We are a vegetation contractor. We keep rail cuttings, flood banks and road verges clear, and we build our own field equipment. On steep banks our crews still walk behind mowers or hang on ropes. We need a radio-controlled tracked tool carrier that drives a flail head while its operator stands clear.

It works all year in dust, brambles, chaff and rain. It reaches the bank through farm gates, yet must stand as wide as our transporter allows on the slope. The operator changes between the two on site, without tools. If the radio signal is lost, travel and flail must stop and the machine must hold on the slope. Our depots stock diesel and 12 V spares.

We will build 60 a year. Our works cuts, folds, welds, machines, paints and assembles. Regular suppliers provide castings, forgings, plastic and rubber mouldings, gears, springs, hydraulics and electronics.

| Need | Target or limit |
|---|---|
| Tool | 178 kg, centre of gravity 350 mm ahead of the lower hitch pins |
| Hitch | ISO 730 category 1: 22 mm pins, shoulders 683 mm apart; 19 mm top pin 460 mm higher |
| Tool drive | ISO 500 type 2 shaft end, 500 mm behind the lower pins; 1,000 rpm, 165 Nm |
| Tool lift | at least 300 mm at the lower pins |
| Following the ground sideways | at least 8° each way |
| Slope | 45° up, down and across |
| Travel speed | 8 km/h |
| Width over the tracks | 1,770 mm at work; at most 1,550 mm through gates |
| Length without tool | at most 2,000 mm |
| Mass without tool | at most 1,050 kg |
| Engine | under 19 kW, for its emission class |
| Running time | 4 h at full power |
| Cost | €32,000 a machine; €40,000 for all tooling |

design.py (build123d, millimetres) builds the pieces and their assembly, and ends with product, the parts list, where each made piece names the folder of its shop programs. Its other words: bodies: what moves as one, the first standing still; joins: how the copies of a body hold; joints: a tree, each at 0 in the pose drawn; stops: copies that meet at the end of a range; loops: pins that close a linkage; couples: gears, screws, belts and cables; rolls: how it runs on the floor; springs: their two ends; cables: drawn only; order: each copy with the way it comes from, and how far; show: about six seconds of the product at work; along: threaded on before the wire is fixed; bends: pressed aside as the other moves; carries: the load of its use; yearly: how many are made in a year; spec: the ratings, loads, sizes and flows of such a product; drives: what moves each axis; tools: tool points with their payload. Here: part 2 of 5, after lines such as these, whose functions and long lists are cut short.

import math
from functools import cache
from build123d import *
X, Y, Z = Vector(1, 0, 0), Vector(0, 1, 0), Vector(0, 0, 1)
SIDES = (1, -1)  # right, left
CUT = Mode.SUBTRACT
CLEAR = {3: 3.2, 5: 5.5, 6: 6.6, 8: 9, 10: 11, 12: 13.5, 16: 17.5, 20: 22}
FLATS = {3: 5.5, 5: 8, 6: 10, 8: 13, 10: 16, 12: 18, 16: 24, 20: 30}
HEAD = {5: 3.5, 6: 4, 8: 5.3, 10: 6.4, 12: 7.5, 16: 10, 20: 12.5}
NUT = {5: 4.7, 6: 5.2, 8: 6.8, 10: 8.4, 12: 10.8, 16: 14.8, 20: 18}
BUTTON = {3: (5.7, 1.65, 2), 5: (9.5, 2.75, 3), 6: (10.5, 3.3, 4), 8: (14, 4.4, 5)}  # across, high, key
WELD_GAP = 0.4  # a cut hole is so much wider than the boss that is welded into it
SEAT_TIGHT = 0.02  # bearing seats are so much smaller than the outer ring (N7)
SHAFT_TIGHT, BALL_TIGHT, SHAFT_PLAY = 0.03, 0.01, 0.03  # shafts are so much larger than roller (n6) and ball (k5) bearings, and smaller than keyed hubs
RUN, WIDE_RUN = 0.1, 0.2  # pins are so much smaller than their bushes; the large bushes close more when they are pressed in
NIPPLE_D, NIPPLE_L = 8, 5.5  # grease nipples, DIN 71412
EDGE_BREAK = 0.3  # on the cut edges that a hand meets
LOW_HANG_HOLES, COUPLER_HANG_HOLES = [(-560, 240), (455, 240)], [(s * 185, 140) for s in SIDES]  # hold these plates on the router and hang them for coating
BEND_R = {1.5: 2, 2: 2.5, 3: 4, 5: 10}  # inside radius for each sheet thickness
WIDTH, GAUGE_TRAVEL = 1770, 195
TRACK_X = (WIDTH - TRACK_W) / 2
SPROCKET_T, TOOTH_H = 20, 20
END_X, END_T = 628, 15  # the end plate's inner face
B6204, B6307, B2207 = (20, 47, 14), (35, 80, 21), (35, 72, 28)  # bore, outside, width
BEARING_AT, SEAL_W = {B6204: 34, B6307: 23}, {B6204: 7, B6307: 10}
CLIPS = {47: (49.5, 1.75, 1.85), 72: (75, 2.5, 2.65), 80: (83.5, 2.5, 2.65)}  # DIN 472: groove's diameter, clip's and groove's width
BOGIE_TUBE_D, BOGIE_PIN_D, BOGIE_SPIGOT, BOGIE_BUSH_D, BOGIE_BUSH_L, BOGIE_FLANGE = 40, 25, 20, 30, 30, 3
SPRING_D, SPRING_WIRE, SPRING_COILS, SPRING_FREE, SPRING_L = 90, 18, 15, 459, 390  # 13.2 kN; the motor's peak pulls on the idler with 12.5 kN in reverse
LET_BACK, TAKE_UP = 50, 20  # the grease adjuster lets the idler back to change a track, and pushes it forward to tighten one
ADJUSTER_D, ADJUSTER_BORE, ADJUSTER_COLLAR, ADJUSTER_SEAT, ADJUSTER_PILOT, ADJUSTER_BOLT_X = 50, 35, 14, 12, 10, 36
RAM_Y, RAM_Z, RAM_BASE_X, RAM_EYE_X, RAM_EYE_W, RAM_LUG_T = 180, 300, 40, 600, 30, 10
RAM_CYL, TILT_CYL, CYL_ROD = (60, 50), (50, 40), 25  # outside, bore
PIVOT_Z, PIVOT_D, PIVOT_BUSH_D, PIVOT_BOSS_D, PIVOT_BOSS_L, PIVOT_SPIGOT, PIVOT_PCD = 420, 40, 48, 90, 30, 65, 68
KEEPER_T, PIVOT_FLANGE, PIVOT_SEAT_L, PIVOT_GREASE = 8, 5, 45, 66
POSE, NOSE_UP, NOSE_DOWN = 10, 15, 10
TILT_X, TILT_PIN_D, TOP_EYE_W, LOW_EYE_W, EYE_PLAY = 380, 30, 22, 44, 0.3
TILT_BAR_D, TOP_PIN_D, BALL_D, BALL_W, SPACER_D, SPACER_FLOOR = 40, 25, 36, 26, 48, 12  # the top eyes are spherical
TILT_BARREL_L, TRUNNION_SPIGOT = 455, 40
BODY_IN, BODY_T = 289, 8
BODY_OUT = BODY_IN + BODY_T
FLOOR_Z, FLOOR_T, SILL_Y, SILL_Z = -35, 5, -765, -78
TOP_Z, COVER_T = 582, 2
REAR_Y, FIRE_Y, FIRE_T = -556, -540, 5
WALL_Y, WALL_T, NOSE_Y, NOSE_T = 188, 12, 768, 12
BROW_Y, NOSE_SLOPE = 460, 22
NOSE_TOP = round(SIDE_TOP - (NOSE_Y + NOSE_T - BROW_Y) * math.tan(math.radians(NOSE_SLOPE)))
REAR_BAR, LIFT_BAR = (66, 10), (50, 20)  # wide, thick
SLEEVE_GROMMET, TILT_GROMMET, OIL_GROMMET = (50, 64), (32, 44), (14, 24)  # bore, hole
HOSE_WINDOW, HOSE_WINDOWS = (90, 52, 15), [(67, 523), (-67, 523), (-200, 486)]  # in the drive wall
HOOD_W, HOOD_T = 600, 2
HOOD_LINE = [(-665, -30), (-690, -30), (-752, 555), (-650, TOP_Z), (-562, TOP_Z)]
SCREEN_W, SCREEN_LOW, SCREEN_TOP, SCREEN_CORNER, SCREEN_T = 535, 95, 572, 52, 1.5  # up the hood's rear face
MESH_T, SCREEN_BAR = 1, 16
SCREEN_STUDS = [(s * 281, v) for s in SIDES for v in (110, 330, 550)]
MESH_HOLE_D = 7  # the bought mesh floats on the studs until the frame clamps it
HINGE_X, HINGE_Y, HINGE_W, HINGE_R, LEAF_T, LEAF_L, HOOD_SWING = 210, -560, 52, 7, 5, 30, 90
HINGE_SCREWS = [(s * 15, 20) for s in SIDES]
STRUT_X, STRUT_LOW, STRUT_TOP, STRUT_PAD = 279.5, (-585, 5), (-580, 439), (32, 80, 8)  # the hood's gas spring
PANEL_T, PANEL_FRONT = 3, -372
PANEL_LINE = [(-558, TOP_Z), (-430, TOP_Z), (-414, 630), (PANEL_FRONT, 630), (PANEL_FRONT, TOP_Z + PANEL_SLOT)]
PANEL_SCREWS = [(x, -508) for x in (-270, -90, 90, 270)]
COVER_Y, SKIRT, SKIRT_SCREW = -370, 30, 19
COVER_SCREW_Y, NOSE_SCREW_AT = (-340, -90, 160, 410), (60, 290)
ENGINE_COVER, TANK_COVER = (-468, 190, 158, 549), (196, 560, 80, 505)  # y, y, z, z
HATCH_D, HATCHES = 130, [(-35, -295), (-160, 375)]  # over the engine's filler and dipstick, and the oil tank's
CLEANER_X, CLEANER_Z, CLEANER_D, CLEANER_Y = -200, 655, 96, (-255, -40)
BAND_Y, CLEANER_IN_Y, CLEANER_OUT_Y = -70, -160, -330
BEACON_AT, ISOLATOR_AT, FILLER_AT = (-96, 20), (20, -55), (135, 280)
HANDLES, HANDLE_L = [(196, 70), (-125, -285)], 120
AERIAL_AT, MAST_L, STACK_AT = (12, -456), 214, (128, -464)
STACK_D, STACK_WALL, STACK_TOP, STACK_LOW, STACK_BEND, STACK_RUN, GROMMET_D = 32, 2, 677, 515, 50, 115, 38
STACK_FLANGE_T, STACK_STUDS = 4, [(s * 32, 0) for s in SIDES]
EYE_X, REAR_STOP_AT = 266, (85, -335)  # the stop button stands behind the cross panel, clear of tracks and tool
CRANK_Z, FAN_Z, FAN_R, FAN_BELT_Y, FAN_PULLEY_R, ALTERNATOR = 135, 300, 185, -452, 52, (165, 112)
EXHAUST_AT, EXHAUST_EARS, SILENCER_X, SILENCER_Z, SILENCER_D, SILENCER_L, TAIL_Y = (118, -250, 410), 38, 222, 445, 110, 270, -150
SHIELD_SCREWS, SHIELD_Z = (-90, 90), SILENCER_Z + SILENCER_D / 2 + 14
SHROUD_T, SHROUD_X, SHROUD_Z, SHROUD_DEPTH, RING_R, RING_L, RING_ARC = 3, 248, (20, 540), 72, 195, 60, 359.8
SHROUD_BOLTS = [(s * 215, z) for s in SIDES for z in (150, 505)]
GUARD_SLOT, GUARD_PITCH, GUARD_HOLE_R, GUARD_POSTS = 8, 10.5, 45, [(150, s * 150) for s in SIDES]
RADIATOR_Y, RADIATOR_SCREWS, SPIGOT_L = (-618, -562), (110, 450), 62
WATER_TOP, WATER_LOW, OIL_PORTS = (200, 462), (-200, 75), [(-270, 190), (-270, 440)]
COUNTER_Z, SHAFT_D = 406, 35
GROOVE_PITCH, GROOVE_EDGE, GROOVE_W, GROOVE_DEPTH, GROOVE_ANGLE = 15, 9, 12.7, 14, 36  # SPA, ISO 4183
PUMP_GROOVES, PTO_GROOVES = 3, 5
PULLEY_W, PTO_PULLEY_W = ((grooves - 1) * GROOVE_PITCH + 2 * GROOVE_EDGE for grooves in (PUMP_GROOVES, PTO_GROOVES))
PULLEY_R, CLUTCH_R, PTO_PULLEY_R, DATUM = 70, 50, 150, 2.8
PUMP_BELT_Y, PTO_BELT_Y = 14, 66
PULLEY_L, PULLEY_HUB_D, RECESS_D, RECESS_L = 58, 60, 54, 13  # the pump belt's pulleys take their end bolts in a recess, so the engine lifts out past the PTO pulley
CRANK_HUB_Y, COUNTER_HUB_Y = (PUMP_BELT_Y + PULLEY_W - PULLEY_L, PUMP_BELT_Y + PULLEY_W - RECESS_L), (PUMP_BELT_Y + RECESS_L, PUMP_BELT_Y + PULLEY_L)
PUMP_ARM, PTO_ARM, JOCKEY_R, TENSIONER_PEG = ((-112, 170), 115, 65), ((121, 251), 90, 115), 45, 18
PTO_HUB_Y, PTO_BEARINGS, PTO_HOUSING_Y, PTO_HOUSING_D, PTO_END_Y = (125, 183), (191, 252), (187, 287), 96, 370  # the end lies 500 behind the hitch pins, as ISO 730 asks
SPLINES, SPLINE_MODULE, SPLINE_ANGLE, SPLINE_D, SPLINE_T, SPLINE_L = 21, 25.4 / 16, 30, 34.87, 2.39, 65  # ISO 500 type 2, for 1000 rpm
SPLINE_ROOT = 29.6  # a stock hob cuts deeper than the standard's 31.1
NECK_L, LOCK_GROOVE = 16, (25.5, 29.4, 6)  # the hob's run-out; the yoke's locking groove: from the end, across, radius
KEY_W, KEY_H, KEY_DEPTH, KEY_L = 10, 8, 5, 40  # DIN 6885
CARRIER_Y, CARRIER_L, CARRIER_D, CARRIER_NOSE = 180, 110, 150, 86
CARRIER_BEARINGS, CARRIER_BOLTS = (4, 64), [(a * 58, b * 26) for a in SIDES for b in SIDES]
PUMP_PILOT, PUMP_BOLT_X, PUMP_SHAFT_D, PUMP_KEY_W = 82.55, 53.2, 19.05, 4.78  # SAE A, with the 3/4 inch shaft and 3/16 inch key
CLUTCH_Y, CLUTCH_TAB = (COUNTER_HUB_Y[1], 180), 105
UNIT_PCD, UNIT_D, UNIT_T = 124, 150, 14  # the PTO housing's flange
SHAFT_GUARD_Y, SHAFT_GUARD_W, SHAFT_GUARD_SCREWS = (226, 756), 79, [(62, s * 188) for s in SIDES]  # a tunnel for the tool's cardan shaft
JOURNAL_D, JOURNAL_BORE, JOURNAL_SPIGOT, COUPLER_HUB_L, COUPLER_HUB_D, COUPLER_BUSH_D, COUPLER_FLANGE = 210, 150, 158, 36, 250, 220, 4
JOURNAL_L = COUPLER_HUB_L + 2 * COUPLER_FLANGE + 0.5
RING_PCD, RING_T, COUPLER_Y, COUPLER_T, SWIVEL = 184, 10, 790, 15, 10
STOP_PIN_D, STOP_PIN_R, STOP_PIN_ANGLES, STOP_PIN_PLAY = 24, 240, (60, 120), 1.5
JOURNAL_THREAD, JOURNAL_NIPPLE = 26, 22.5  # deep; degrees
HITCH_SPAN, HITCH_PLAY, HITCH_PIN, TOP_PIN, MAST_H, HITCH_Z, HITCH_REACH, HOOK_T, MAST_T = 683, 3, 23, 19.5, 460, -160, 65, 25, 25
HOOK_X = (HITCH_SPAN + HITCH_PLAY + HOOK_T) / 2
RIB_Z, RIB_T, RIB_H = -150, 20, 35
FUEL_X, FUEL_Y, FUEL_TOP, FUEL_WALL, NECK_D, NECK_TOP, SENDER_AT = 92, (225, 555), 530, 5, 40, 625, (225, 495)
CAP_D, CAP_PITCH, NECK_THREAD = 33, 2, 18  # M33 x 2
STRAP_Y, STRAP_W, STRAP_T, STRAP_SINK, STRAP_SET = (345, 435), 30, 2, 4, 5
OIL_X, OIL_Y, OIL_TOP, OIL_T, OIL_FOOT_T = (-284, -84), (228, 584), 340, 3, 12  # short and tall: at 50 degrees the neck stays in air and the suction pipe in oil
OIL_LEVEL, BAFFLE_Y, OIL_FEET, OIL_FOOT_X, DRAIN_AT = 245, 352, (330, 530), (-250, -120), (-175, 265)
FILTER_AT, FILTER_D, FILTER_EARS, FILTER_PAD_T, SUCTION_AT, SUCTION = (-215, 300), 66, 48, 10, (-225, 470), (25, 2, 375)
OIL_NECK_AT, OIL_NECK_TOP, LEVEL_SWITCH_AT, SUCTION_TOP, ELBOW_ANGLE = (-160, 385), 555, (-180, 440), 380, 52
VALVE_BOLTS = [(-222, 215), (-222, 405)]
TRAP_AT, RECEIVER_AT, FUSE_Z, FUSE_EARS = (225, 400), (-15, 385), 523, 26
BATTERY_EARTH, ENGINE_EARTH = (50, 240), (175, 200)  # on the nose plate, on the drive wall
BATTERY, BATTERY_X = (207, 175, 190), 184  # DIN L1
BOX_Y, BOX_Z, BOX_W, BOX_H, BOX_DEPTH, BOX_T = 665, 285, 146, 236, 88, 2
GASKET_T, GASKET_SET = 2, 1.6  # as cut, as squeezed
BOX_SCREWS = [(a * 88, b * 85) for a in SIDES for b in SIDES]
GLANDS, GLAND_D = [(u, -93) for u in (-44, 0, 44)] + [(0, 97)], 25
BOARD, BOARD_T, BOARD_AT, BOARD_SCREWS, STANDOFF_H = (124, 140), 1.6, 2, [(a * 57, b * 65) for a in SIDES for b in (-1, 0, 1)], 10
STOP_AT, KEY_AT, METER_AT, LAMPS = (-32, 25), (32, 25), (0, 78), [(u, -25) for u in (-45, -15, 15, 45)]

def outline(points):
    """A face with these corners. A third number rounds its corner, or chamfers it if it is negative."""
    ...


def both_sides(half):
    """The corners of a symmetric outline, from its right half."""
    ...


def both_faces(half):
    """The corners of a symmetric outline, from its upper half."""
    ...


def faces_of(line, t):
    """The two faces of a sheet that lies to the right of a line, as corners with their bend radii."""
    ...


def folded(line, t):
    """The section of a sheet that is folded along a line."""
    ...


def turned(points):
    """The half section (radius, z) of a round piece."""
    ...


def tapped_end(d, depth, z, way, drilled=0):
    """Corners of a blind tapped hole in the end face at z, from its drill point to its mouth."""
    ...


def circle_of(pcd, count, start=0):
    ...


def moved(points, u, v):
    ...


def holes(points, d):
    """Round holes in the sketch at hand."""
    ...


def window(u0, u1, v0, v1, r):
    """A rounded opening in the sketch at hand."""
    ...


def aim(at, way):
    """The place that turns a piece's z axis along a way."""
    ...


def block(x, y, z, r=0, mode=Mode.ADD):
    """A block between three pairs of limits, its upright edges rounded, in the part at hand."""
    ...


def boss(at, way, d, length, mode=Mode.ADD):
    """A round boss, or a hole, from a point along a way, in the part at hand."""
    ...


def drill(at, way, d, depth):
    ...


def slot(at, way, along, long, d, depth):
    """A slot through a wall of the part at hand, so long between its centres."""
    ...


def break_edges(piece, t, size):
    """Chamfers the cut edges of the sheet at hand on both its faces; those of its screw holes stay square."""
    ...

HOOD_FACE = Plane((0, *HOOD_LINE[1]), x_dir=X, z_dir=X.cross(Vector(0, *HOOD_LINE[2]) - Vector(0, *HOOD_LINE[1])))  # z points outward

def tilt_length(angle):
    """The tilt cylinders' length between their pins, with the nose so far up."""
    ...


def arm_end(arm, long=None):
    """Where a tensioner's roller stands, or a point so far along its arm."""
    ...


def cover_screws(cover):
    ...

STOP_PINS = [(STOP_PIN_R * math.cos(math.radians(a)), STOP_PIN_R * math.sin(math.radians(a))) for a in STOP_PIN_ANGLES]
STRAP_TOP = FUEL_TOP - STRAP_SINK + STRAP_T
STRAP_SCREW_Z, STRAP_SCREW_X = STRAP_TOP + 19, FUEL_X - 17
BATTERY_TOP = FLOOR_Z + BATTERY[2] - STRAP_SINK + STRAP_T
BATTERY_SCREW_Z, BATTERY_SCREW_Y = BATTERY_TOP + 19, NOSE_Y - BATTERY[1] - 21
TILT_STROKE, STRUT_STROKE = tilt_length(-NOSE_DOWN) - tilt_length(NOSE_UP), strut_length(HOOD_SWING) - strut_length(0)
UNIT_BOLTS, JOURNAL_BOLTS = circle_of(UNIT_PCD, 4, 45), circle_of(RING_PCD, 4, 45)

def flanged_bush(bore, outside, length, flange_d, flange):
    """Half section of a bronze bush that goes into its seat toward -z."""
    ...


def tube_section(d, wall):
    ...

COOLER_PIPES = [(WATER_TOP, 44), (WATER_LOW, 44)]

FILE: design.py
@cache
def make_fan_wall():
    with BuildPart() as plate:
        with BuildSketch(Plane.XZ):
            add(outline(both_sides([(BODY_IN, FLOOR_Z, -8), (BODY_IN, TOP_Z - PANEL_T - REAR_BAR[1], -8)])))
            holes([(0, FAN_Z)], 2 * RING_R)
            holes([WATER_TOP, WATER_LOW], 44)
            holes(OIL_PORTS, OIL_GROMMET[1])
            holes(SHROUD_BOLTS, CLEAR[8])
            holes([(s * x, FAN_Z + z) for s in SIDES for x, z in GUARD_POSTS], 5)
        extrude(amount=FIRE_T / 2, both=True)
    return plate.part


@cache
def make_drive_wall():
    top = TOP_Z - COVER_T - LIFT_BAR[1]
    with BuildPart() as plate:
        with BuildSketch(Plane.XZ):
            add(outline(both_sides([(BODY_IN, FLOOR_Z, -10), (BODY_IN, top - 30), (EYE_X - 30, top - 30, 10), (EYE_X - 30, top)])))
            holes([(0, CRANK_Z)], PTO_HOUSING_D + WELD_GAP)
            holes(moved(UNIT_BOLTS, 0, CRANK_Z), 12)
            holes([(0, COUNTER_Z)], CARRIER_NOSE + WELD_GAP)
            holes(moved(CARRIER_BOLTS, 0, COUNTER_Z), CLEAR[10])
            holes([PTO_ARM[0]], 10)
            holes([arm_end(PTO_ARM, TENSIONER_PEG)], 6)
            with Locations(*HOSE_WINDOWS):
                RectangleRounded(*HOSE_WINDOW, mode=CUT)
            holes([(0, FUSE_Z + s * FUSE_EARS) for s in SIDES], 5)
            for s in SIDES:
                window(s * 185 - 65, s * 185 + 65, 20, 165, 30)
            holes(VALVE_BOLTS + [(CLUTCH_TAB, COUNTER_Z), ENGINE_EARTH] + [(TRAP_AT[0] + s * 32, TRAP_AT[1]) for s in SIDES], 8)
        extrude(amount=WALL_T / 2, both=True)
    return plate.part


@cache
def make_nose_plate():
    with BuildPart() as plate:
        with BuildSketch(Plane.XZ):
            add(outline(both_sides([(BODY_IN, FLOOR_Z - FLOOR_T - 2), (BODY_IN, NOSE_TOP)])))
            holes([(0, CRANK_Z)], JOURNAL_SPIGOT + WELD_GAP)
            holes(moved(JOURNAL_BOLTS, 0, CRANK_Z), CLEAR[12])
            holes(moved(STOP_PINS, 0, CRANK_Z), 12)
            holes([(RECEIVER_AT[0] + s * 72, RECEIVER_AT[1] + 20) for s in SIDES], 6)
            holes([(BATTERY_X, BATTERY_SCREW_Z)], 5)
            holes([BATTERY_EARTH], 8)
        extrude(amount=NOSE_T / 2, both=True)
    return plate.part


@cache
def make_rear_bar():
    with BuildPart() as bar:
        with BuildSketch():
            with Locations((0, REAR_Y + REAR_BAR[0] / 2)):
                Rectangle(2 * BODY_IN, REAR_BAR[0])
            holes(PANEL_SCREWS + [(s * HINGE_X + u, HINGE_Y + v) for s in SIDES for u, v in HINGE_SCREWS], 6)
        extrude(amount=-REAR_BAR[1])
    return bar.part


@cache
def make_lift_bar():
    with BuildPart() as bar:
        with BuildSketch():
            Rectangle(2 * BODY_IN, LIFT_BAR[0])
            holes([(s * EYE_X, 0) for s in SIDES], 16)
        extrude(amount=-LIFT_BAR[1])
    return bar.part


@cache
def make_pivot_seat():
    r, spigot = PIVOT_BUSH_D / 2, (PIVOT_SPIGOT - 5) / 2
    with BuildPart() as hub:
        revolve(turned([(r, -PIVOT_SEAT_L, -0.5), (34, -PIVOT_SEAT_L, -1), (34, -BODY_T), (spigot, -BODY_T), (spigot, 0, -0.5), (r, 0, -0.8)]))
    return hub.part


# ---------------------------------------------------------------- hood and covers

@cache
def make_hood(edge=EDGE_BREAK):
    with BuildPart() as hood:
        extrude(Plane.YZ * folded(HOOD_LINE, HOOD_T), HOOD_W / 2, both=True)
        with BuildSketch(HOOD_FACE):
            add(outline(both_sides([(SCREEN_W / 2 - SCREEN_CORNER, SCREEN_LOW, 15), (SCREEN_W / 2, SCREEN_LOW + SCREEN_CORNER, 15), (SCREEN_W / 2, SCREEN_TOP, 6)])))
            with Locations(*SCREEN_STUDS):
                Circle(5 / 2)
        extrude(amount=-HOOD_T, mode=CUT)
        with Locations(*[(s * HINGE_X + u, HINGE_Y - v, TOP_Z) for s in SIDES for u, v in HINGE_SCREWS]):
            Hole(CLEAR[6] / 2, HOOD_T + 1)
        break_edges(hood, HOOD_T, edge)
    return hood.part


@cache
def make_hood_cheek():
    inside = faces_of(HOOD_LINE, HOOD_T)[1]
    with BuildPart() as plate:
        with BuildSketch(Plane.YZ):
            add(outline([(inside[-1][0], inside[0][1], 10), *inside[1:]]))
            window(-680, -650, 0, 95, 14)  # grip
            holes([STRUT_TOP], CLEAR[8])
        extrude(amount=HOOD_T / 2, both=True)
    return plate.part


@cache
def make_strut_pad():
    with BuildPart() as pad:
        with BuildSketch():
            RectangleRounded(*STRUT_PAD[:2], 6)
            holes([(0, 0)], CLEAR[8])
        extrude(amount=STRUT_PAD[2])
    return pad.part


def screen_blank(hole_d):
    with BuildSketch() as sketch:
        add(outline(both_sides([(HOOD_W / 2 - 11, SCREEN_LOW - 14, 8), (HOOD_W / 2 - 11, SCREEN_TOP + 9, 8)])))
        holes(SCREEN_STUDS, hole_d)
    return sketch.sketch


@cache
def make_screen_mesh():  # its 2 mm holes are not drawn
    with BuildPart() as mesh:
        extrude(screen_blank(MESH_HOLE_D), -MESH_T)
    return mesh.part


@cache
def make_screen():  # the frame that clamps and backs the mesh
    wide, high = (SCREEN_W - 2 * SCREEN_BAR) / 3, (SCREEN_TOP - SCREEN_LOW - SCREEN_BAR) / 2
    with BuildPart() as screen:
        with BuildSketch():
            add(screen_blank(CLEAR[5]))
            with Locations((0, (SCREEN_LOW + SCREEN_TOP) / 2)), GridLocations(wide + SCREEN_BAR, high + SCREEN_BAR, 3, 2):
                RectangleRounded(wide, high, 15, mode=CUT)
        extrude(amount=-SCREEN_T)
    return screen.part


@cache
def make_cross_panel(edge=EDGE_BREAK):
    with BuildPart() as panel:
        extrude(Plane.YZ * folded(PANEL_LINE, PANEL_T), BODY_OUT, both=True)
        with Locations((0, 0, TOP_Z)):
            with Locations(*PANEL_SCREWS, *[(s * HINGE_X + u, HINGE_Y + v) for s in SIDES for u, v in HINGE_SCREWS]):
                Hole(CLEAR[6] / 2, PANEL_T + 1)
            with Locations(AERIAL_AT):
                Hole(CLEAR[12] / 2, PANEL_T + 1)
            with Locations(STACK_AT):
                Hole(GROMMET_D / 2, PANEL_T + 1)
                with Locations(*STACK_STUDS):
                    Hole(5 / 2, PANEL_T + 1)
        break_edges(panel, PANEL_T, edge)
    return panel.part


COVER_SECTION = [(-BODY_OUT - COVER_T, -SKIRT), (-BODY_OUT - COVER_T, 0), (BODY_OUT + COVER_T, 0), (BODY_OUT + COVER_T, -SKIRT)]
TOP_SCREWS = ([(CLEANER_X + s * 25, BAND_Y) for s in SIDES] + [(BEACON_AT[0] + s * 22, BEACON_AT[1]) for s in SIDES] + [(ISOLATOR_AT[0], ISOLATOR_AT[1] + s * 28) for s in SIDES]
              + [(x, y + s * HANDLE_L / 2) for x, y in HANDLES for s in SIDES])


@cache
def make_top_cover(edge=EDGE_BREAK):
    with BuildPart() as cover:
        extrude(Plane.XZ.offset(-COVER_Y) * folded(COVER_SECTION, COVER_T), COVER_Y - BROW_Y + 1)
        with BuildSketch():
            for points, d in ((TOP_SCREWS, CLEAR[6]), ([BEACON_AT], 14), ([ISOLATOR_AT], 38), ([FILLER_AT], NECK_D + 8), ([(CLEANER_X, CLEANER_IN_Y), (CLEANER_X, CLEANER_OUT_Y)], 52),
                              ([(s * EYE_X, WALL_Y + WALL_T / 2) for s in SIDES], CLEAR[16]), (HATCHES, HATCH_D), ([REAR_STOP_AT], 22.5)):
                with Locations(*points):
                    Circle(d / 2)
        extrude(amount=-COVER_T, mode=CUT)
        for y in COVER_SCREW_Y:
            drill((-HOOD_W / 2, y, -SKIRT_SCREW), X, CLEAR[6], HOOD_W)
        break_edges(cover, COVER_T, edge)
    return cover.part


@cache
def make_nose_cover(edge=EDGE_BREAK):
    length, flat = round((NOSE_Y + NOSE_T - BROW_Y) / math.cos(math.radians(NOSE_SLOPE))) - 2, BODY_OUT - BEND_R[COVER_T] - 1
    with BuildPart() as cover:
        extrude(Plane.XZ * folded(COVER_SECTION, COVER_T), -length)
        for s in SIDES:
            block((s * flat, s * HOOD_W), (0, 13), (-SKIRT, 0), mode=CUT)  # clears the top cover's skirts
        for y in NOSE_SCREW_AT:
            drill((-HOOD_W / 2, y, -SKIRT_SCREW), X, CLEAR[6], HOOD_W)
        break_edges(cover, COVER_T, edge)
    return cover.part


def side_cover(cover, vents=(), tail=None):
    y0, y1, z0, z1 = cover
    with BuildSketch(Plane.YZ) as sketch:
        with Locations(((y0 + y1) / 2, (z0 + z1) / 2)):
            RectangleRounded(y1 - y0, z1 - z0, 8)
        holes(cover_screws(cover), CLEAR[6])
        for at in vents:
            with Locations(at), GridLocations(0, 20, 1, 6):
                SlotOverall(130, 8, mode=CUT)
        if tail:
            holes([tail], 56)
    return sketch.sketch


@cache
def make_engine_cover():
    with BuildPart() as cover:
        extrude(side_cover(ENGINE_COVER, [(y, z) for y in (-340, -180, -20) for z in (270, 430)]), COVER_T / 2, both=True)
    return cover.part


@cache
def make_exhaust_cover():
    with BuildPart() as cover:
        extrude(side_cover(ENGINE_COVER, [(-340, 270), (-180, 270), (-20, 270), (-340, 430), (-20, 430)], (TAIL_Y, SILENCER_Z)), COVER_T / 2, both=True)
    return cover.part


@cache
def make_tank_cover():
    with BuildPart() as cover:
        extrude(side_cover(TANK_COVER), COVER_T / 2, both=True)
    return cover.part


@cache
def make_intake_stack():
    drop = STACK_TOP - STACK_LOW
    with BuildPart() as tube:
        with BuildLine(Plane.YZ) as path:
            FilletPolyline((0, 0), (0, -drop), (STACK_RUN, -drop), radius=STACK_BEND)
        sweep(tube_section(STACK_D, STACK_WALL), path.line)
    return tube.part


@cache
def make_stack_flange():
    with BuildPart() as flange:
        with BuildSketch():
            RectangleRounded(84, 46, 10)
            holes([(0, 0)], STACK_D + WELD_GAP)
            holes(STACK_STUDS, CLEAR[5])
        extrude(amount=-STACK_FLANGE_T)
    return flange.part


# ---------------------------------------------------------------- cooler shroud, fan guard and heat shield

@cache
def make_shroud():
    with BuildPart() as shroud:
        extrude(Plane.XY.offset(SHROUD_Z[0]) * folded([(-SHROUD_X, -SHROUD_DEPTH), (-SHROUD_X, 0), (SHROUD_X, 0), (SHROUD_X, -SHROUD_DEPTH)], SHROUD_T), SHROUD_Z[1] - SHROUD_Z[0])
        for (x, z), d in [((0, FAN_Z), 2 * RING_R), *COOLER_PIPES, *[(p, CLEAR[8]) for p in SHROUD_BOLTS]]:
            drill((x, 0, z), -Y, d, SHROUD_T)
        for z in RADIATOR_SCREWS:
            drill((-SHROUD_X, sum(RADIATOR_Y) / 2 - FIRE_Y, z), X, CLEAR[8], 2 * SHROUD_X)
    return shroud.part


@cache
def make_fan_ring():
    with BuildPart() as ring:
        revolve(turned([(RING_R, 0), (RING_R + COVER_T, 0), (RING_R + COVER_T, RING_L), (RING_R, RING_L)]), revolution_arc=RING_ARC)
    return ring.part


@cache
def make_fan_guard():  # one half
    r, rib = RING_R - 4, 100
    with BuildPart() as guard:
        with BuildSketch():
            Circle(RING_R + 8)
            with Locations(*GUARD_POSTS):
                Circle(18)
            with Locations((0.5, 0)):
                Rectangle(3 * RING_R, 3 * RING_R, align=(Align.MAX, Align.CENTER), mode=CUT)
            holes([(0, 0)], 2 * GUARD_HOLE_R)
            holes(GUARD_POSTS, CLEAR[5])
            for v in [k * GUARD_PITCH for k in range(-17, 18)]:
                start, end = round(math.sqrt(max((GUARD_HOLE_R + 10) ** 2 - v ** 2, 64))), round(math.sqrt(r ** 2 - (abs(v) + GUARD_SLOT / 2) ** 2))
                for u0, u1 in ((start, rib - 2), (rib + 2, end)) if end > rib + 20 else ((start, end),):
                    with Locations(((u0 + u1) / 2, v)):
                        SlotOverall(u1 - u0, GUARD_SLOT, mode=CUT)
        extrude(amount=COVER_T)
    return guard.part


@cache
def make_heat_shield():
    with BuildPart() as shield:
        extrude(Plane.XZ * folded([(-58, -26), (-28, 0), (28, 0), (58, -26)], 1.5), SILENCER_L / 2, both=True)
        with Locations(*[(0, y) for y in SHIELD_SCREWS]):
            Hole(CLEAR[6] / 2, 2)
        with GridLocations(20, 20, 2, 7):
            Hole(5, 2)
    return shield.part


# ---------------------------------------------------------------- belt drive and power take-off

def grooved_rim(datum_r, start, grooves):
    """Corners of a rim for so many SPA belts, from z = start upward."""
    r, corners = datum_r + DATUM, []
    floor = GROOVE_W / 2 - GROOVE_DEPTH * math.tan(math.radians(GROOVE_ANGLE / 2))
    for k in range(grooves):
        z = start + GROOVE_EDGE + k * GROOVE_PITCH
        corners += [(r, z - GROOVE_W / 2), (r - GROOVE_DEPTH, z - floor), (r - GROOVE_DEPTH, z + floor), (r, z + GROOVE_W / 2)]
    return [(r, start, -0.5), *corners, (r, z + GROOVE_EDGE, -0.5)]


KEYWAY_TOP = SHAFT_D / 2 + KEY_H - KEY_DEPTH + 0.3  # in a hub, from the axis
HUB_SEAT = SHAFT_D - SHAFT_PLAY


def hub_keyway(z0, z1):
    block((0, KEYWAY_TOP), (-KEY_W / 2, KEY_W / 2), (z0, z1), mode=CUT)


def shaft_keyway(z):
    with BuildSketch(Plane.ZY.offset(KEY_DEPTH - SHAFT_D / 2)) as slot:
        with Locations((z, 0)):
            SlotOverall(KEY_L, KEY_W)
    return slot.sketch


@cache
def make_belt_pulley():
    with BuildPart() as pulley:
        revolve(turned([(SHAFT_D / 2, RECESS_L, -0.5), (RECESS_D / 2, RECESS_L), (RECESS_D / 2, 0, -0.5), *grooved_rim(PULLEY_R, 0, PUMP_GROOVES),
                        (PULLEY_HUB_D / 2, PULLEY_W), (PULLEY_HUB_D / 2, PULLEY_L, -0.5), (SHAFT_D / 2, PULLEY_L, -0.5)]))
        hub_keyway(RECESS_L, PULLEY_L)
    return pulley.part


PTO_HUB = tuple(y - PTO_BELT_Y for y in PTO_HUB_Y)
PTO_DISH = [(PTO_PULLEY_R - 22, PTO_PULLEY_W), (PTO_PULLEY_R - 23, PTO_PULLEY_W - 6, 3), (37, PTO_PULLEY_W - 6, 6), (35, PTO_HUB[1], -1)]
PTO_BACK = [(38, PTO_HUB[0]), (PTO_PULLEY_R - 23, PTO_HUB[0], 6), (PTO_PULLEY_R - 21, 0)]


@cache
def make_pto_pulley():
    with BuildPart() as pulley:
        revolve(turned([(SHAFT_D / 2, PTO_HUB[0], -0.5), *PTO_BACK[1:], *grooved_rim(PTO_PULLEY_R, 0, PTO_GROOVES), *PTO_DISH, (SHAFT_D / 2, PTO_HUB[1], -0.5)]))
        hub_keyway(*PTO_HUB)
    return pulley.part


PULLEY_KEY = KEY_L / 2 + 2  # from the hub's end
CRANK_KEY, COUNTER_KEYS, PTO_KEY = CRANK_HUB_Y[0] + PULLEY_KEY, (COUNTER_HUB_Y[1] - PULLEY_KEY, 125), sum(PTO_HUB_Y) / 2
COUNTER_SEAT, COUNTER_END, PUMP_SOCKET = CARRIER_Y + CARRIER_BEARINGS[0], CARRIER_Y + CARRIER_BEARINGS[1] + B2207[2] + 1, 34

@cache
def make_countershaft():  # one diameter from its tip through the first bearing, so the belts bend no shoulder
    r, seat, tip = HUB_SEAT / 2, (B2207[0] + SHAFT_TIGHT) / 2, COUNTER_HUB_Y[0] + 1
    collar = (COUNTER_SEAT + B2207[2], CARRIER_Y + CARRIER_BEARINGS[1])
    with BuildPart() as shaft:
        revolve(turned([*tapped_end(12, 25, tip, 1), (r, tip, -1), (r, COUNTER_SEAT), (seat, COUNTER_SEAT), (seat, collar[0]), (21, collar[0], -0.3), (21, collar[1], -0.3), (seat, collar[1]),
                        (seat, COUNTER_END, -0.8), (PUMP_SHAFT_D / 2, COUNTER_END, -0.5), (PUMP_SHAFT_D / 2, COUNTER_END - PUMP_SOCKET), (0, COUNTER_END - PUMP_SOCKET)]))
        block((0, PUMP_SHAFT_D / 2 + 2.3), (-PUMP_KEY_W / 2, PUMP_KEY_W / 2), (COUNTER_END - 27, COUNTER_END), mode=CUT)
        for z in COUNTER_KEYS:
            extrude(shaft_keyway(z), 10, dir=X, mode=CUT)
    return shaft.part


@cache
def make_pump_carrier():
    r, lip = (B2207[1] - SEAT_TIGHT) / 2, B2207[1] / 2 - 4
    shoulder, clip = WALL_Y + WALL_T - CARRIER_Y, CARRIER_BEARINGS[1] + B2207[2]
    groove, _, wide = CLIPS[B2207[1]]
    with BuildPart() as housing:
        revolve(turned([(lip, 0, -0.5), (CARRIER_NOSE / 2, 0, -1), (CARRIER_NOSE / 2, shoulder), (CARRIER_D / 2, shoulder, -1), (CARRIER_D / 2, CARRIER_L, -1), (PUMP_PILOT / 2 + 0.02, CARRIER_L, -0.8),
                        (PUMP_PILOT / 2 + 0.02, CARRIER_L - 8), (r, CARRIER_L - 8, -0.8), (r, clip + wide), (groove / 2, clip + wide), (groove / 2, clip), (r, clip), (r, CARRIER_BEARINGS[0]), (lip, CARRIER_BEARINGS[0])]))
        for (u, v), z, way in [(p, shoulder, 1) for p in CARRIER_BOLTS] + [((s * PUMP_BOLT_X, 0), CARRIER_L, -1) for s in SIDES]:
            revolve(Pos(u, v) * turned([*tapped_end(10, 26, z, way), (0, z)]), Axis((u, v, 0), Z), mode=CUT)
    return housing.part


def spline_gap():
    """The gap between two involute splines, on the x axis."""
    pitch_r, angle = SPLINES * SPLINE_MODULE / 2, math.radians(SPLINE_ANGLE)

    def flank(r, s):
        pressure = math.acos(pitch_r * math.cos(angle) / r)
        half = math.pi / SPLINES - SPLINE_T / 2 / pitch_r - (math.tan(angle) - angle) + (math.tan(pressure) - pressure)
        return r * math.cos(half), s * r * math.sin(half)

    radii = (SPLINE_ROOT / 2, pitch_r, SPLINE_D / 2 + 0.2)
    near, far = ([flank(r, s) for r in radii] for s in SIDES)
    return Face(Wire([Edge.make_three_point_arc(*near), Edge.make_line(near[2], far[2]), Edge.make_three_point_arc(*far[::-1]), Edge.make_line(far[0], near[0])]))


SPLINE_Y, PTO_NECK_D = PTO_END_Y - SPLINE_L, 29


def pto_blank():
    """The PTO shaft as it is turned."""
    seat, tip, collar = (B6307[0] + BALL_TIGHT) / 2, PTO_HUB_Y[0] + 1, (PTO_BEARINGS[0] + B6307[2], PTO_BEARINGS[1])
    neck, (back, across, radius) = SPLINE_Y - NECK_L, LOCK_GROOVE
    with BuildPart() as blank:
        revolve(turned([*tapped_end(12, 25, tip, 1), (HUB_SEAT / 2, tip, -1), (HUB_SEAT / 2, PTO_BEARINGS[0]), (seat, PTO_BEARINGS[0]), (seat, collar[0]), (22, collar[0], -0.3), (22, collar[1], -0.3),
                        (seat, collar[1]), (seat, neck - 2), (PTO_NECK_D / 2, neck + 3), (PTO_NECK_D / 2, SPLINE_Y - 6), (SPLINE_D / 2, SPLINE_Y), (SPLINE_D / 2, PTO_END_Y, -2), (0, PTO_END_Y)]))
        with Locations((0, 0, PTO_END_Y - back)):
            Torus(across / 2 + radius, radius, mode=CUT)
    return blank.part


@cache
def make_pto_shaft():
    with BuildPart() as shaft:
        add(pto_blank())
        with BuildSketch(Plane.XY.offset(PTO_END_Y)):
            with PolarLocations(0, SPLINES, 180 / SPLINES):
                add(spline_gap())
        extrude(amount=-SPLINE_L - 7, mode=CUT)
        extrude(shaft_keyway(PTO_KEY), 10, dir=X, mode=CUT)
    return shaft.part


@cache
def make_pto_housing():
    r, outside, (rear, front), flange = (B6307[1] - SEAT_TIGHT) / 2, PTO_HOUSING_D / 2, PTO_HOUSING_Y, WALL_Y + WALL_T
    (groove, _, wide), clip = CLIPS[B6307[1]], PTO_BEARINGS[1] + B6307[2]
    with BuildPart() as housing:
        revolve(turned([(r - 4, rear, -0.5), (outside, rear, -1), (outside, flange), (UNIT_D / 2, flange, -1), (UNIT_D / 2, flange + UNIT_T, -1), (outside, flange + UNIT_T, 1), (outside, front, -1),
                        (r, front, -1), (r, clip + wide), (groove / 2, clip + wide), (groove / 2, clip), (r, clip), (r, PTO_BEARINGS[0]), (r - 4, PTO_BEARINGS[0])]))
        for u, v in UNIT_BOLTS:
            drill((u, v, flange), Z, CLEAR[12], UNIT_T)
    return housing.part


@cache
def make_pto_spacer():  # between the pulley and the first bearing
    bore, long = (SHAFT_D + RUN) / 2, PTO_BEARINGS[0] - PTO_HUB_Y[1]
    with BuildPart() as ring:
        revolve(turned([(bore, 0, -0.5), (23, 0, -0.5), (23, long, -0.5), (bore, long, -0.5)]))
    return ring.part


@cache
def make_shaft_guard():  # one half of the tunnel
    side, top = SHAFT_GUARD_W, CRANK_Z + SHAFT_GUARD_W
    with BuildPart() as guard:
        extrude(Plane.XZ * folded([(0.5, top), (side, top), (side, FLOOR_Z), (side - 30, FLOOR_Z)], COVER_T), (SHAFT_GUARD_Y[1] - SHAFT_GUARD_Y[0]) / 2, both=True)
        block((0, side), (-165, 165), (FLOOR_Z, FLOOR_Z + 16), mode=CUT)  # bridges the fuel tank's straps
        for x, y in SHAFT_GUARD_SCREWS:
            drill((x, y, FLOOR_Z), Z, CLEAR[5], COVER_T)
            drill((x, y, top), -Z, 12, COVER_T)  # for the screw and its driver
    return guard.part


# ---------------------------------------------------------------- coupler

JOURNAL_GREASE = circle_of(RING_PCD, 1, JOURNAL_NIPPLE)[0]


@cache
def make_journal():
    r, (u, v) = (JOURNAL_D - WIDE_RUN) / 2, JOURNAL_GREASE
    with BuildPart() as journal:
        revolve(turned([(JOURNAL_BORE / 2, -8, -1), (JOURNAL_SPIGOT / 2, -8, -1), (JOURNAL_SPIGOT / 2, 0), (r, 0, -0.5), (r, JOURNAL_L, -1), (JOURNAL_BORE / 2, JOURNAL_L, -1)]))
        revolve(Pos(u, v, JOURNAL_L / 2 - 3) * turned([(0, -1.5), (2.5, 0), (2.5, JOURNAL_L), (0, JOURNAL_L)]), Axis((u, v, 0), Z), mode=CUT)  # grease way
        drill((u, v, JOURNAL_L / 2), Vector(u, v).normalized(), 3, JOURNAL_D)
        for (u, v), d, z, way in [(p, 12, 0, 1) for p in JOURNAL_BOLTS] + [(p, 10, JOURNAL_L, -1) for p in circle_of(RING_PCD, 4)]:
            revolve(Pos(u, v) * turned([*tapped_end(d, JOURNAL_THREAD, z, way), (0, z)]), Axis((u, v, 0), Z), mode=CUT)
    return journal.part


@cache
def make_coupler_hub():
    with BuildPart() as hub:
        revolve(turned(both_faces([(COUPLER_BUSH_D / 2, COUPLER_HUB_L / 2, -0.8), (COUPLER_HUB_D / 2, COUPLER_HUB_L / 2, -1)])))
    return hub.part


@cache
def make_coupler_bush():
    with BuildPart() as bush:
        revolve(flanged_bush(JOURNAL_D, COUPLER_BUSH_D, COUPLER_HUB_L / 2 - 2, COUPLER_HUB_D - 12, COUPLER_FLANGE))
    return bush.part


@cache
def make_retaining_ring():
    with BuildPart() as ring:
        with BuildSketch():
            Circle(COUPLER_HUB_D / 2 - 4)
            holes([(0, 0)], JOURNAL_BORE)
            holes(circle_of(RING_PCD, 4), CLEAR[10])
            holes([JOURNAL_GREASE], NIPPLE_D)
        extrude(amount=RING_T)
    return ring.part


@cache
def make_coupler_plate():
    with BuildPart() as plate:
        with BuildSketch(Plane.XZ):
            add(outline(both_sides([(HOOK_X + 28, HITCH_Z - 45, 15), (HOOK_X + 28, HITCH_Z + 70, 30), (205, 225, 60), (60, HITCH_Z + MAST_H + 42, 30)])))
            holes([(0, 0)], COUPLER_HUB_D + WELD_GAP)
            holes(COUPLER_HANG_HOLES, CLEAR[6])
            for angle in STOP_PIN_ANGLES:
                swing = SWIVEL - math.degrees((STOP_PIN_PLAY - WELD_GAP / 2) / STOP_PIN_R)
                SlotArc(Edge.make_circle(STOP_PIN_R, start_angle=angle - swing, end_angle=angle + swing), STOP_PIN_D + 2 * STOP_PIN_PLAY, mode=CUT)
            for s in SIDES:
                add(outline([(s * 170, -105, 25), (s * 305, -105, 25), (s * 170, 105, 15)]), mode=CUT)
        extrude(amount=COUPLER_T / 2, both=True)
    return plate.part


@cache
def make_coupler_rib():  # from hook to hook; it takes the tool's push to the hub
    with BuildPart() as rib:
        with BuildSketch():
            add(outline(both_sides([(HOOK_X - HOOK_T / 2, 0, -8), (HOOK_X - HOOK_T / 2, 14), (HOOK_X - 90, RIB_H, 100)])))
        extrude(amount=RIB_T / 2, both=True)
    return rib.part


STOP_PIN_L = COUPLER_Y + COUPLER_T + STOP_PIN_PLAY - NOSE_Y - NOSE_T


@cache
def make_stop_pin():
    pad = COUPLER_Y - NOSE_Y - NOSE_T - STOP_PIN_PLAY
    with BuildPart() as pin:
        revolve(turned([(6.5, 0, -0.5), (17, 0, -0.5), (17, pad, -1), (STOP_PIN_D / 2, pad), (STOP_PIN_D / 2, STOP_PIN_L, -0.8), (6.5, STOP_PIN_L, -0.5)]))
    return pin.part


HOOK_L, KEEPER_Z = HITCH_REACH + 36, 18


@cache
def make_hook():
    r = HITCH_PIN / 2
    with BuildPart() as hook:
        with BuildSketch(Plane.YZ):
            add(outline([(0, -35), (HOOK_L, -35, 30), (HOOK_L, 36, 4), (HITCH_REACH + r, 36, 4), (HITCH_REACH + r, -r, r), (HITCH_REACH - r, -r, r), (HITCH_REACH - r, 40, 10), (0, 55)]))
        extrude(amount=HOOK_T / 2, both=True)
        drill((0, HOOK_L, KEEPER_Z), -Y, 10, HOOK_L - HITCH_REACH)  # the keeper bolt is tight in the front jaw, and its tip bars the mouth
        drill((0, 0, KEEPER_Z), Y, CLEAR[10], HITCH_REACH)
    return hook.part


@cache
def make_mast_lug():
    with BuildPart() as plate:
        with BuildSketch(Plane.YZ):
            add(outline([(0, -70), (HITCH_REACH + 28, -18, 25), (HITCH_REACH + 28, 30, 25), (0, 30)]))
            with Locations((HITCH_REACH, 0)):  # a slot, so that the lower pins seat whatever the mast's tolerance
                SlotCenterToCenter(4, TOP_PIN, rotation=90, mode=CUT)
        extrude(amount=MAST_T / 2, both=True)
    return plate.part


# ---------------------------------------------------------------- tanks, straps and control box

def tank_room(wall=0):
    """The fuel tank's outside, or the room in it."""
    neck, lip = NECK_D / 2 - wall, FUEL_TOP - wall
    slope = math.tan(math.radians(30))
    wide, flank = STRAP_W / 2 + 1 + wall * slope, STRAP_SINK * slope
    with BuildPart() as tank:
        block((FUEL_X + wall, BODY_IN - wall), (FUEL_Y[0] + wall, FUEL_Y[1] - wall), (FLOOR_Z + wall, lip))
        fillet(tank.edges(), 18 - wall)
        for y in STRAP_Y:  # beds for the straps, which also stiffen the sides
            bed = outline(both_sides([(wide, -STRAP_SINK, 1 + wall), (wide + flank, 0, 6 - wall), (wide + 10, 0), (wide + 10, 1)]))
            for at, way in (((FUEL_X, y, lip), Z), ((FUEL_X + wall, y, 0), -X), ((BODY_IN - wall, y, 0), X)):
                extrude(Plane(at, x_dir=Y, z_dir=Y.cross(way)) * bed, FUEL_TOP, both=True, mode=CUT)
        revolve(Pos(*FILLER_AT) * turned([(0, lip - 2), (NECK_D / 2 + 4, lip - 2), (NECK_D / 2 + 4, lip), (neck, lip, 4 + wall), (neck, NECK_TOP - wall), (0, NECK_TOP - wall)]), Axis((*FILLER_AT, 0), Z))
    return tank.part


SENDER_D = 25


@cache
def make_fuel_tank():  # 30 litres
    with BuildPart() as tank:
        add(tank_room())
        add(tank_room(FUEL_WALL), mode=CUT)
        drill((*FILLER_AT, NECK_TOP), -Z, CAP_D - CAP_PITCH, NECK_THREAD + 3 * CAP_PITCH)
        drill((*FILLER_AT, NECK_TOP), -Z, CAP_D, NECK_THREAD)
        drill((*SENDER_AT, FUEL_TOP), -Z, SENDER_D, 8)
    return tank.part


@cache
def make_tank_strap():
    x = FUEL_X + STRAP_SINK - STRAP_T
    with BuildPart() as strap:
        extrude(Plane.XZ * folded([(STRAP_SCREW_X - 11, FLOOR_Z + STRAP_T), (x, FLOOR_Z + STRAP_T), (x, STRAP_TOP), (BODY_IN - STRAP_T, STRAP_TOP), (BODY_IN - STRAP_T, STRAP_SCREW_Z + 11)], STRAP_T), STRAP_W / 2, both=True)
        slot((STRAP_SCREW_X, 0, FLOOR_Z), Z, X, STRAP_SET, CLEAR[5], STRAP_T)
        slot((BODY_IN, 0, STRAP_SCREW_Z), -X, Z, STRAP_SET, CLEAR[5], STRAP_T)
    return strap.part


@cache
def make_battery_strap():
    y = NOSE_Y - BATTERY[1] - STRAP_T
    with BuildPart() as strap:
        extrude(Plane.YZ * folded([(BATTERY_SCREW_Y - 11, FLOOR_Z + STRAP_T), (y, FLOOR_Z + STRAP_T), (y, BATTERY_TOP), (NOSE_Y - STRAP_T, BATTERY_TOP), (NOSE_Y - STRAP_T, BATTERY_SCREW_Z + 11)], STRAP_T), STRAP_W / 2, both=True)
        slot((0, BATTERY_SCREW_Y, FLOOR_Z), Z, Y, STRAP_SET, CLEAR[5], STRAP_T)
        slot((0, NOSE_Y, BATTERY_SCREW_Z), -Y, Z, STRAP_SET, CLEAR[5], STRAP_T)
    return strap.part


OIL_LOW = FLOOR_Z + OIL_FOOT_T
SHELL_LINE = [(OIL_X[0], OIL_LOW), (OIL_X[0], OIL_TOP), (OIL_X[1], OIL_TOP)]
TRAY_LINE = [(OIL_X[1], OIL_TOP - OIL_T), (OIL_X[1], OIL_LOW), (OIL_X[0] + OIL_T, OIL_LOW)]


@cache
def make_oil_tank_shell():  # 18 litres of oil under 6 of air
    with BuildPart() as shell:
        extrude(Plane.XZ.offset(-OIL_Y[0]) * folded(SHELL_LINE, OIL_T), OIL_Y[0] - OIL_Y[1])
        for at, d in [(FILTER_AT, FILTER_D + 1), (SUCTION_AT, SUCTION[0] + WELD_GAP), (OIL_NECK_AT, NECK_D + WELD_GAP), (LEVEL_SWITCH_AT, 20)]:
            drill((*at, OIL_TOP), -Z, d, OIL_T)
    return shell.part


@cache
def make_oil_tank_tray():
    with BuildPart() as tray:
        extrude(Plane.XZ.offset(-OIL_Y[0]) * folded(TRAY_LINE, OIL_T), OIL_Y[0] - OIL_Y[1])
        drill((*DRAIN_AT, OIL_LOW), Z, 20, OIL_T)
    return tray.part


@cache
def make_filter_pad():  # seal-welded round its rim and its bore, so that its screw holes are blind
    with BuildPart() as pad:
        with BuildSketch():
            RectangleRounded(2 * FILTER_EARS + 28, FILTER_D + 24, 25)
            holes([(0, 0)], FILTER_D + 1)
            holes([(s * FILTER_EARS, 0) for s in SIDES], 6)
        extrude(amount=FILTER_PAD_T)
    return pad.part


DRAIN_T = 10


@cache
def make_drain_boss():
    with BuildPart() as disc:
        with BuildSketch():
            Circle(18)
            holes([(0, 0)], 12)
        extrude(amount=-DRAIN_T)
    return disc.part


@cache
def make_oil_tank_end():
    shell, tray = (faces_of(line, OIL_T)[1] for line in (SHELL_LINE, TRAY_LINE))
    with BuildPart() as plate:
        extrude(Plane.XZ * outline([shell[1], *tray]), OIL_T / 2, both=True)
    return plate.part


@cache
def make_oil_baffle():  # between return and suction
    x0, x1, low = OIL_X[0] + OIL_T, OIL_X[1] - OIL_T, OIL_LOW + OIL_T
    with BuildPart() as plate:
        extrude(Plane.XZ * outline([(x0, low, -35), (x1, low, -35), (x1, OIL_LEVEL - 30), (x0, OIL_LEVEL - 30)]), OIL_T / 2, both=True)
    return plate.part


@cache
def make_oil_neck():
    with BuildPart() as tube:
        extrude(tube_section(NECK_D, (NECK_D - CAP_D + CAP_PITCH) / 2), OIL_TOP - OIL_T - OIL_NECK_TOP)
        drill((0, 0, 0), -Z, CAP_D, NECK_THREAD)
    return tube.part


@cache
def make_oil_tank_foot():
    with BuildPart() as bar:
        with BuildSketch():
            with Locations((sum(OIL_FOOT_X) / 2, 0)):
                RectangleRounded(OIL_FOOT_X[1] - OIL_FOOT_X[0] + 44, 50, 6)
            holes([(x, 0) for x in OIL_FOOT_X], 8)
        extrude(amount=OIL_FOOT_T)
    return bar.part


@cache
def make_suction_pipe():
    with BuildPart() as tube:
        extrude(tube_section(*SUCTION[:2]), SUCTION[2])
    return tube.part


BOX_LINE = [(-BOX_W / 2 - 27, BOX_T), (-BOX_W / 2 + BOX_T, BOX_T), (-BOX_W / 2 + BOX_T, BOX_T - BOX_DEPTH), (BOX_W / 2 - BOX_T, BOX_T - BOX_DEPTH), (BOX_W / 2 - BOX_T, BOX_T), (BOX_W / 2 + 27, BOX_T)]
BOX_FLOOR = BOX_T - BOX_DEPTH
STANDOFF_D = 4.2


@cache
def make_control_box():
    with BuildPart() as box:
        extrude(Plane.XZ * folded(BOX_LINE, BOX_T), BOX_H / 2, both=True)
        with Locations(*BOX_SCREWS):
            Hole(CLEAR[6] / 2, BOX_T + 1)
        with Locations(*[(u, v + BOARD_AT, BOX_FLOOR) for u, v in BOARD_SCREWS]):
            Hole(STANDOFF_D / 2, BOX_T + 1)
        with Locations(*[(u, v, BOX_FLOOR) for u, v in GLANDS]):
            Hole(GLAND_D / 2 + 0.25, BOX_T + 1)
    return box.part


@cache
def make_box_end():
    inside = faces_of(BOX_LINE, BOX_T)[0]
    with BuildPart() as plate:
        extrude(Plane.XZ * outline([inside[1][:2], inside[2], inside[3], inside[4][:2]]), BOX_T / 2, both=True)
    return plate.part


def lid(cut_outs):
    with BuildSketch() as sketch:
        RectangleRounded(BOX_W + 54, BOX_H + 16, 6)
        for points, d in [(BOX_SCREWS, CLEAR[6]), *cut_outs]:
            holes(points, d)
    return sketch.sketch


@cache
def make_box_gasket():
    with BuildPart() as gasket:
        with BuildSketch():
            add(lid([]))
            RectangleRounded(BOX_W - 16, BOX_H - 16, 6, mode=CUT)
        extrude(amount=GASKET_T)
    return gasket.part


@cache
def make_control_panel():
    with BuildPart() as panel:
        extrude(lid([([STOP_AT, KEY_AT], 22.5), ([METER_AT], 52.2), (LAMPS, 12.2)]), BOX_T)
    return panel.part


@cache
def make_service_lid():
    with BuildPart() as panel:
        extrude(lid([]), BOX_T)
    return panel.part


@cache
def make_controller_board():
    with BuildPart() as board:
        with BuildSketch():
            RectangleRounded(*BOARD, 3)
            holes(BOARD_SCREWS, CLEAR[3])
        extrude(amount=BOARD_T)
    return board.part


# ---------------------------------------------------------------- standard parts

def hexagon(flats, z0, z1):
    """A chamfered hexagon between two heights."""
    r = flats / math.sqrt(3)
    with BuildPart() as head:
        with BuildSketch(Plane.XY.offset(z0)):
            RegularPolygon(r, 6)
        extrude(amount=z1 - z0)
        revolve(turned([(0, z0), (r + 0.1, z0, flats / 2 - r - 0.05), (r + 0.1, z1, flats / 2 - r - 0.05), (0, z1)]), mode=Mode.INTERSECT)
    return head.part


def shank(d, length):
    return turned([(0, -length), (d / 2, -length, -min(0.6, d * 0.12)), (d / 2, 0), (0, 0)])


def key_socket(flats, top, depth):
    extrude(Plane.XY.offset(top) * outline(circle_of(2 * flats / math.sqrt(3), 6)), -depth, mode=CUT)


@cache
def make_bolt(d, length):  # ISO 4017
    with BuildPart() as bolt:
        add(hexagon(FLATS[d], 0, HEAD[d]))
        revolve(shank(d, length))
    return bolt.part


@cache
def make_screw(d, length):  # ISO 7380
    across, high, key = BUTTON[d]
    with BuildPart() as screw:
        revolve(turned([(0, 0), (across / 2, 0), (across / 2, high * 0.15), (across * 0.45, high * 0.42), (across * 0.34, high * 0.8), (across * 0.23, high), (0, high)]))
        revolve(shank(d, length))
        key_socket(key, high, high * 0.6)
    return screw.part


@cache
def make_lock_nut(d):  # ISO 7040
    with BuildPart() as nut:
        add(hexagon(FLATS[d], 0, NUT[d]))
        revolve(turned([(0, NUT[d]), (FLATS[d] * 0.47, NUT[d]), (FLATS[d] * 0.4, NUT[d] + 0.3 * d), (0, NUT[d] + 0.3 * d)]))
        drill((0, 0, 0), Z, d, 2 * d)
    return nut.part


@cache
def make_nut(d, flats, high):
    with BuildPart() as nut:
        add(hexagon(flats, 0, high))
        drill((0, 0, 0), Z, d, high)
    return nut.part


@cache
def make_rod(d, length):
    with BuildPart() as rod:
        revolve(shank(d, length))
    return rod.part


@cache
def make_stud(d, length):  # self-clinching
    with BuildPart() as stud:
        revolve(turned([(0, 0), (d / 2, 0), (d / 2, length, -0.6), (0, length)]))
    return stud.part


@cache
def make_ring(bore, outside, width):
    with BuildPart() as ring:
        extrude(tube_section(outside, (outside - bore) / 2), width)
    return ring.part


@cache
def make_inner_ring(size):
    return make_ring(size[0], round(size[0] + 0.32 * (size[1] - size[0]), 1), size[2])


@cache
def make_outer_ring(size):  # with its balls or rollers and its seals
    return make_ring(round(size[0] + 0.32 * (size[1] - size[0]), 1) + 0.6, size[1], size[2])


@cache
def make_circlip(bore):  # DIN 472
    groove, thick, _ = CLIPS[bore]
    with BuildPart() as clip:
        with BuildSketch():
            Circle(groove / 2)
            holes([(-1, 0)], groove - 7.5)
            with Locations((groove / 2, 0)):
                Rectangle(16, 9, mode=CUT)
        extrude(amount=thick)
    return clip.part


@cache
def make_lip_seal(bearing):
    bore, outside, width = *bearing[:2], SEAL_W[bearing]
    with BuildPart() as seal:
        revolve(turned([(bore / 2, 1), (bore / 2 + 1.5, 1), (bore / 2 + 1.5, width - 2), (outside / 2 - 1.5, width - 2), (outside / 2 - 1.5, 0), (outside / 2, 0), (outside / 2, width), (bore / 2, width)]))
    return seal.part


@cache
def make_v_ring():  # drawn free; origin on the face that its lip presses on
    r = BOGIE_TUBE_D / 2
    with BuildPart() as seal:
        revolve(turned([(r - 0.6, -9), (r + 3, -9), (r + 4.5, -4.5), (r + 1.5, -4), (r + 5.8, -0.3), (r + 5, 0.7), (r - 0.6, -3.5)]))
    return seal.part


@cache
def make_nipple():  # DIN 71412 A M8
    with BuildPart() as nipple:
        add(hexagon(9, 0, 3))
        revolve(turned([(0, 3), (2.4, 3), (2.4, 5), (3.25, 7, 2), (1.5, 9.5), (0, 9.5)]))
        revolve(shank(NIPPLE_D, NIPPLE_L))
    return nipple.part


@cache
def make_drain_plug():  # DIN 7604 M12 x 1.5, on its copper ring
    with BuildPart() as plug:
        boss((0, 0, 0), Z, 18, 2.5)
        add(hexagon(17, 2.5, 7))
        revolve(shank(12, DRAIN_T))
    return plug.part


@cache
def make_guard_post():  # hexagon spacer M5
    with BuildPart() as post:
        add(hexagon(8, 0, RING_L))
        revolve(shank(5, FIRE_T))
        drill((0, 0, RING_L), -Z, 5, 10)
    return post.part


@cache
def make_key():  # DIN 6885 A
    with BuildPart() as key:
        with BuildSketch():
            SlotOverall(KEY_L, KEY_W)
        extrude(amount=KEY_H)
    return key.part


# ---------------------------------------------------------------- bought units: hydraulics

PISTON_L, RAM_BARREL_L, RAM_GLAND, TILT_GLAND = 30, 325, 45, 40
RAM_PORTS, RAM_PORT_H, TILT_PORT = (62, 90), 46, 190


def cylinder_barrel(size, eye, length, gland, stroke):
    (outside, bore), (across, wide, pin) = size, eye
    with BuildPart() as barrel:
        revolve(turned([(0, across / 2 + 12), (outside / 2, across / 2 + 12, -5), (outside / 2, length, -2), (0, length)]))
        block((-min(wide, bore) / 2, min(wide, bore) / 2), (-across / 3, across / 3), (0, across / 2 + 14))
        boss((-wide / 2, 0, 0), X, across, wide)
        drill((-wide / 2, 0, 0), X, pin, wide)
        drill((0, 0, length), -Z, CYL_ROD + RUN, gland)
        drill((0, 0, length - gland), -Z, bore, stroke + PISTON_L)
    return barrel.part


def cylinder_rod(size, eye, length):
    across, wide, pin = eye
    with BuildPart() as rod:
        boss((0, 0, 0), -Z, CYL_ROD, length)
        boss((0, 0, -length), Z, size[1] - RUN, PISTON_L)
        boss((-wide / 2, 0, 0), X, across, wide)
        drill((-wide / 2, 0, 0), X, pin, wide)
    return rod.part


@cache
def make_ram_barrel():
    with BuildPart() as ram:
        add(cylinder_barrel(RAM_CYL, (46, RAM_EYE_W, 20.2), RAM_BARREL_L, RAM_GLAND, GAUGE_TRAVEL))
        block((-RAM_PORT_H, -RAM_CYL[1] / 2 - 1), (-13, 13), (RAM_PORTS[0] - 16, RAM_PORTS[1] + 16))  # lock valve
    return ram.part


@cache
def make_ram_rod():
    return cylinder_rod(RAM_CYL, (46, RAM_EYE_W, 20.2), RAM_EYE_X - RAM_BASE_X - RAM_BARREL_L + RAM_GLAND + PISTON_L)


@cache
def make_tilt_barrel():
    with BuildPart() as cylinder:
        add(cylinder_barrel(TILT_CYL, (54, TOP_EYE_W, BALL_D - 4), TILT_BARREL_L, TILT_GLAND, TILT_STROKE))
        Sphere((BALL_D + RUN) / 2, mode=CUT)
        block((-22, 22), (-60, -TILT_CYL[1] / 2 - 1), (TILT_PORT - 60, TILT_PORT), 3)  # load-holding valve; a pilot line opens it for float
    return cylinder.part


@cache
def make_tilt_ball():
    with BuildPart() as ball:
        Sphere(BALL_D / 2)
        Cylinder(TOP_PIN_D / 2 + 2.5, BALL_W)
        Cylinder(TOP_PIN_D / 2, BALL_D, mode=CUT)
    return ball.part


@cache
def make_tilt_rod():
    return cylinder_rod(TILT_CYL, (58, LOW_EYE_W, TILT_PIN_D), tilt_length(-NOSE_DOWN) - TILT_BARREL_L + TILT_GLAND + PISTON_L)


ADJUSTER_ROD = LET_BACK + TAKE_UP + 40


@cache
def make_adjuster_barrel():  # origin on the web
    floor, r = ADJUSTER_COLLAR - ADJUSTER_ROD, (ADJUSTER_BORE + RUN) / 2
    with BuildPart() as barrel:
        revolve(turned([(0, floor - 10), (ADJUSTER_D / 2, floor - 10, -2), (ADJUSTER_D / 2, 0), (SPRING_D / 2, 0), (SPRING_D / 2, ADJUSTER_COLLAR, -1), (r, ADJUSTER_COLLAR), (r, floor), (0, floor)]))
        add(hexagon(19, floor - 24, floor - 9))  # grease valve
        add(aim((9, 0, floor - 17), X) * make_nipple())
        for s in SIDES:
            drill((s * ADJUSTER_BOLT_X, 0, 0), Z, 8, ADJUSTER_COLLAR)
    return barrel.part


@cache
def make_adjuster_piston():  # origin on the spring's seat
    pilot, end = SPRING_D / 2 - SPRING_WIRE - 1, -ADJUSTER_SEAT - ADJUSTER_ROD
    with BuildPart() as piston:
        revolve(turned([(0, end), (ADJUSTER_BORE / 2, end, -1), (ADJUSTER_BORE / 2, -ADJUSTER_SEAT), (SPRING_D / 2, -ADJUSTER_SEAT, -1), (SPRING_D / 2, 0), (pilot, 0), (pilot, ADJUSTER_PILOT, -1), (0, ADJUSTER_PILOT)]))
        drill((0, 0, ADJUSTER_PILOT), -Z, 20, 26)
    return piston.part


HUB_FACE, HUB_FLANGE = TRACK_X - SPROCKET_T / 2 - END_X, 22
MOTOR_SHAFT = [(30, HUB_FACE - HUB_FLANGE - 3), (30, 60), (45, 60), (45, 0), (0, 0)]
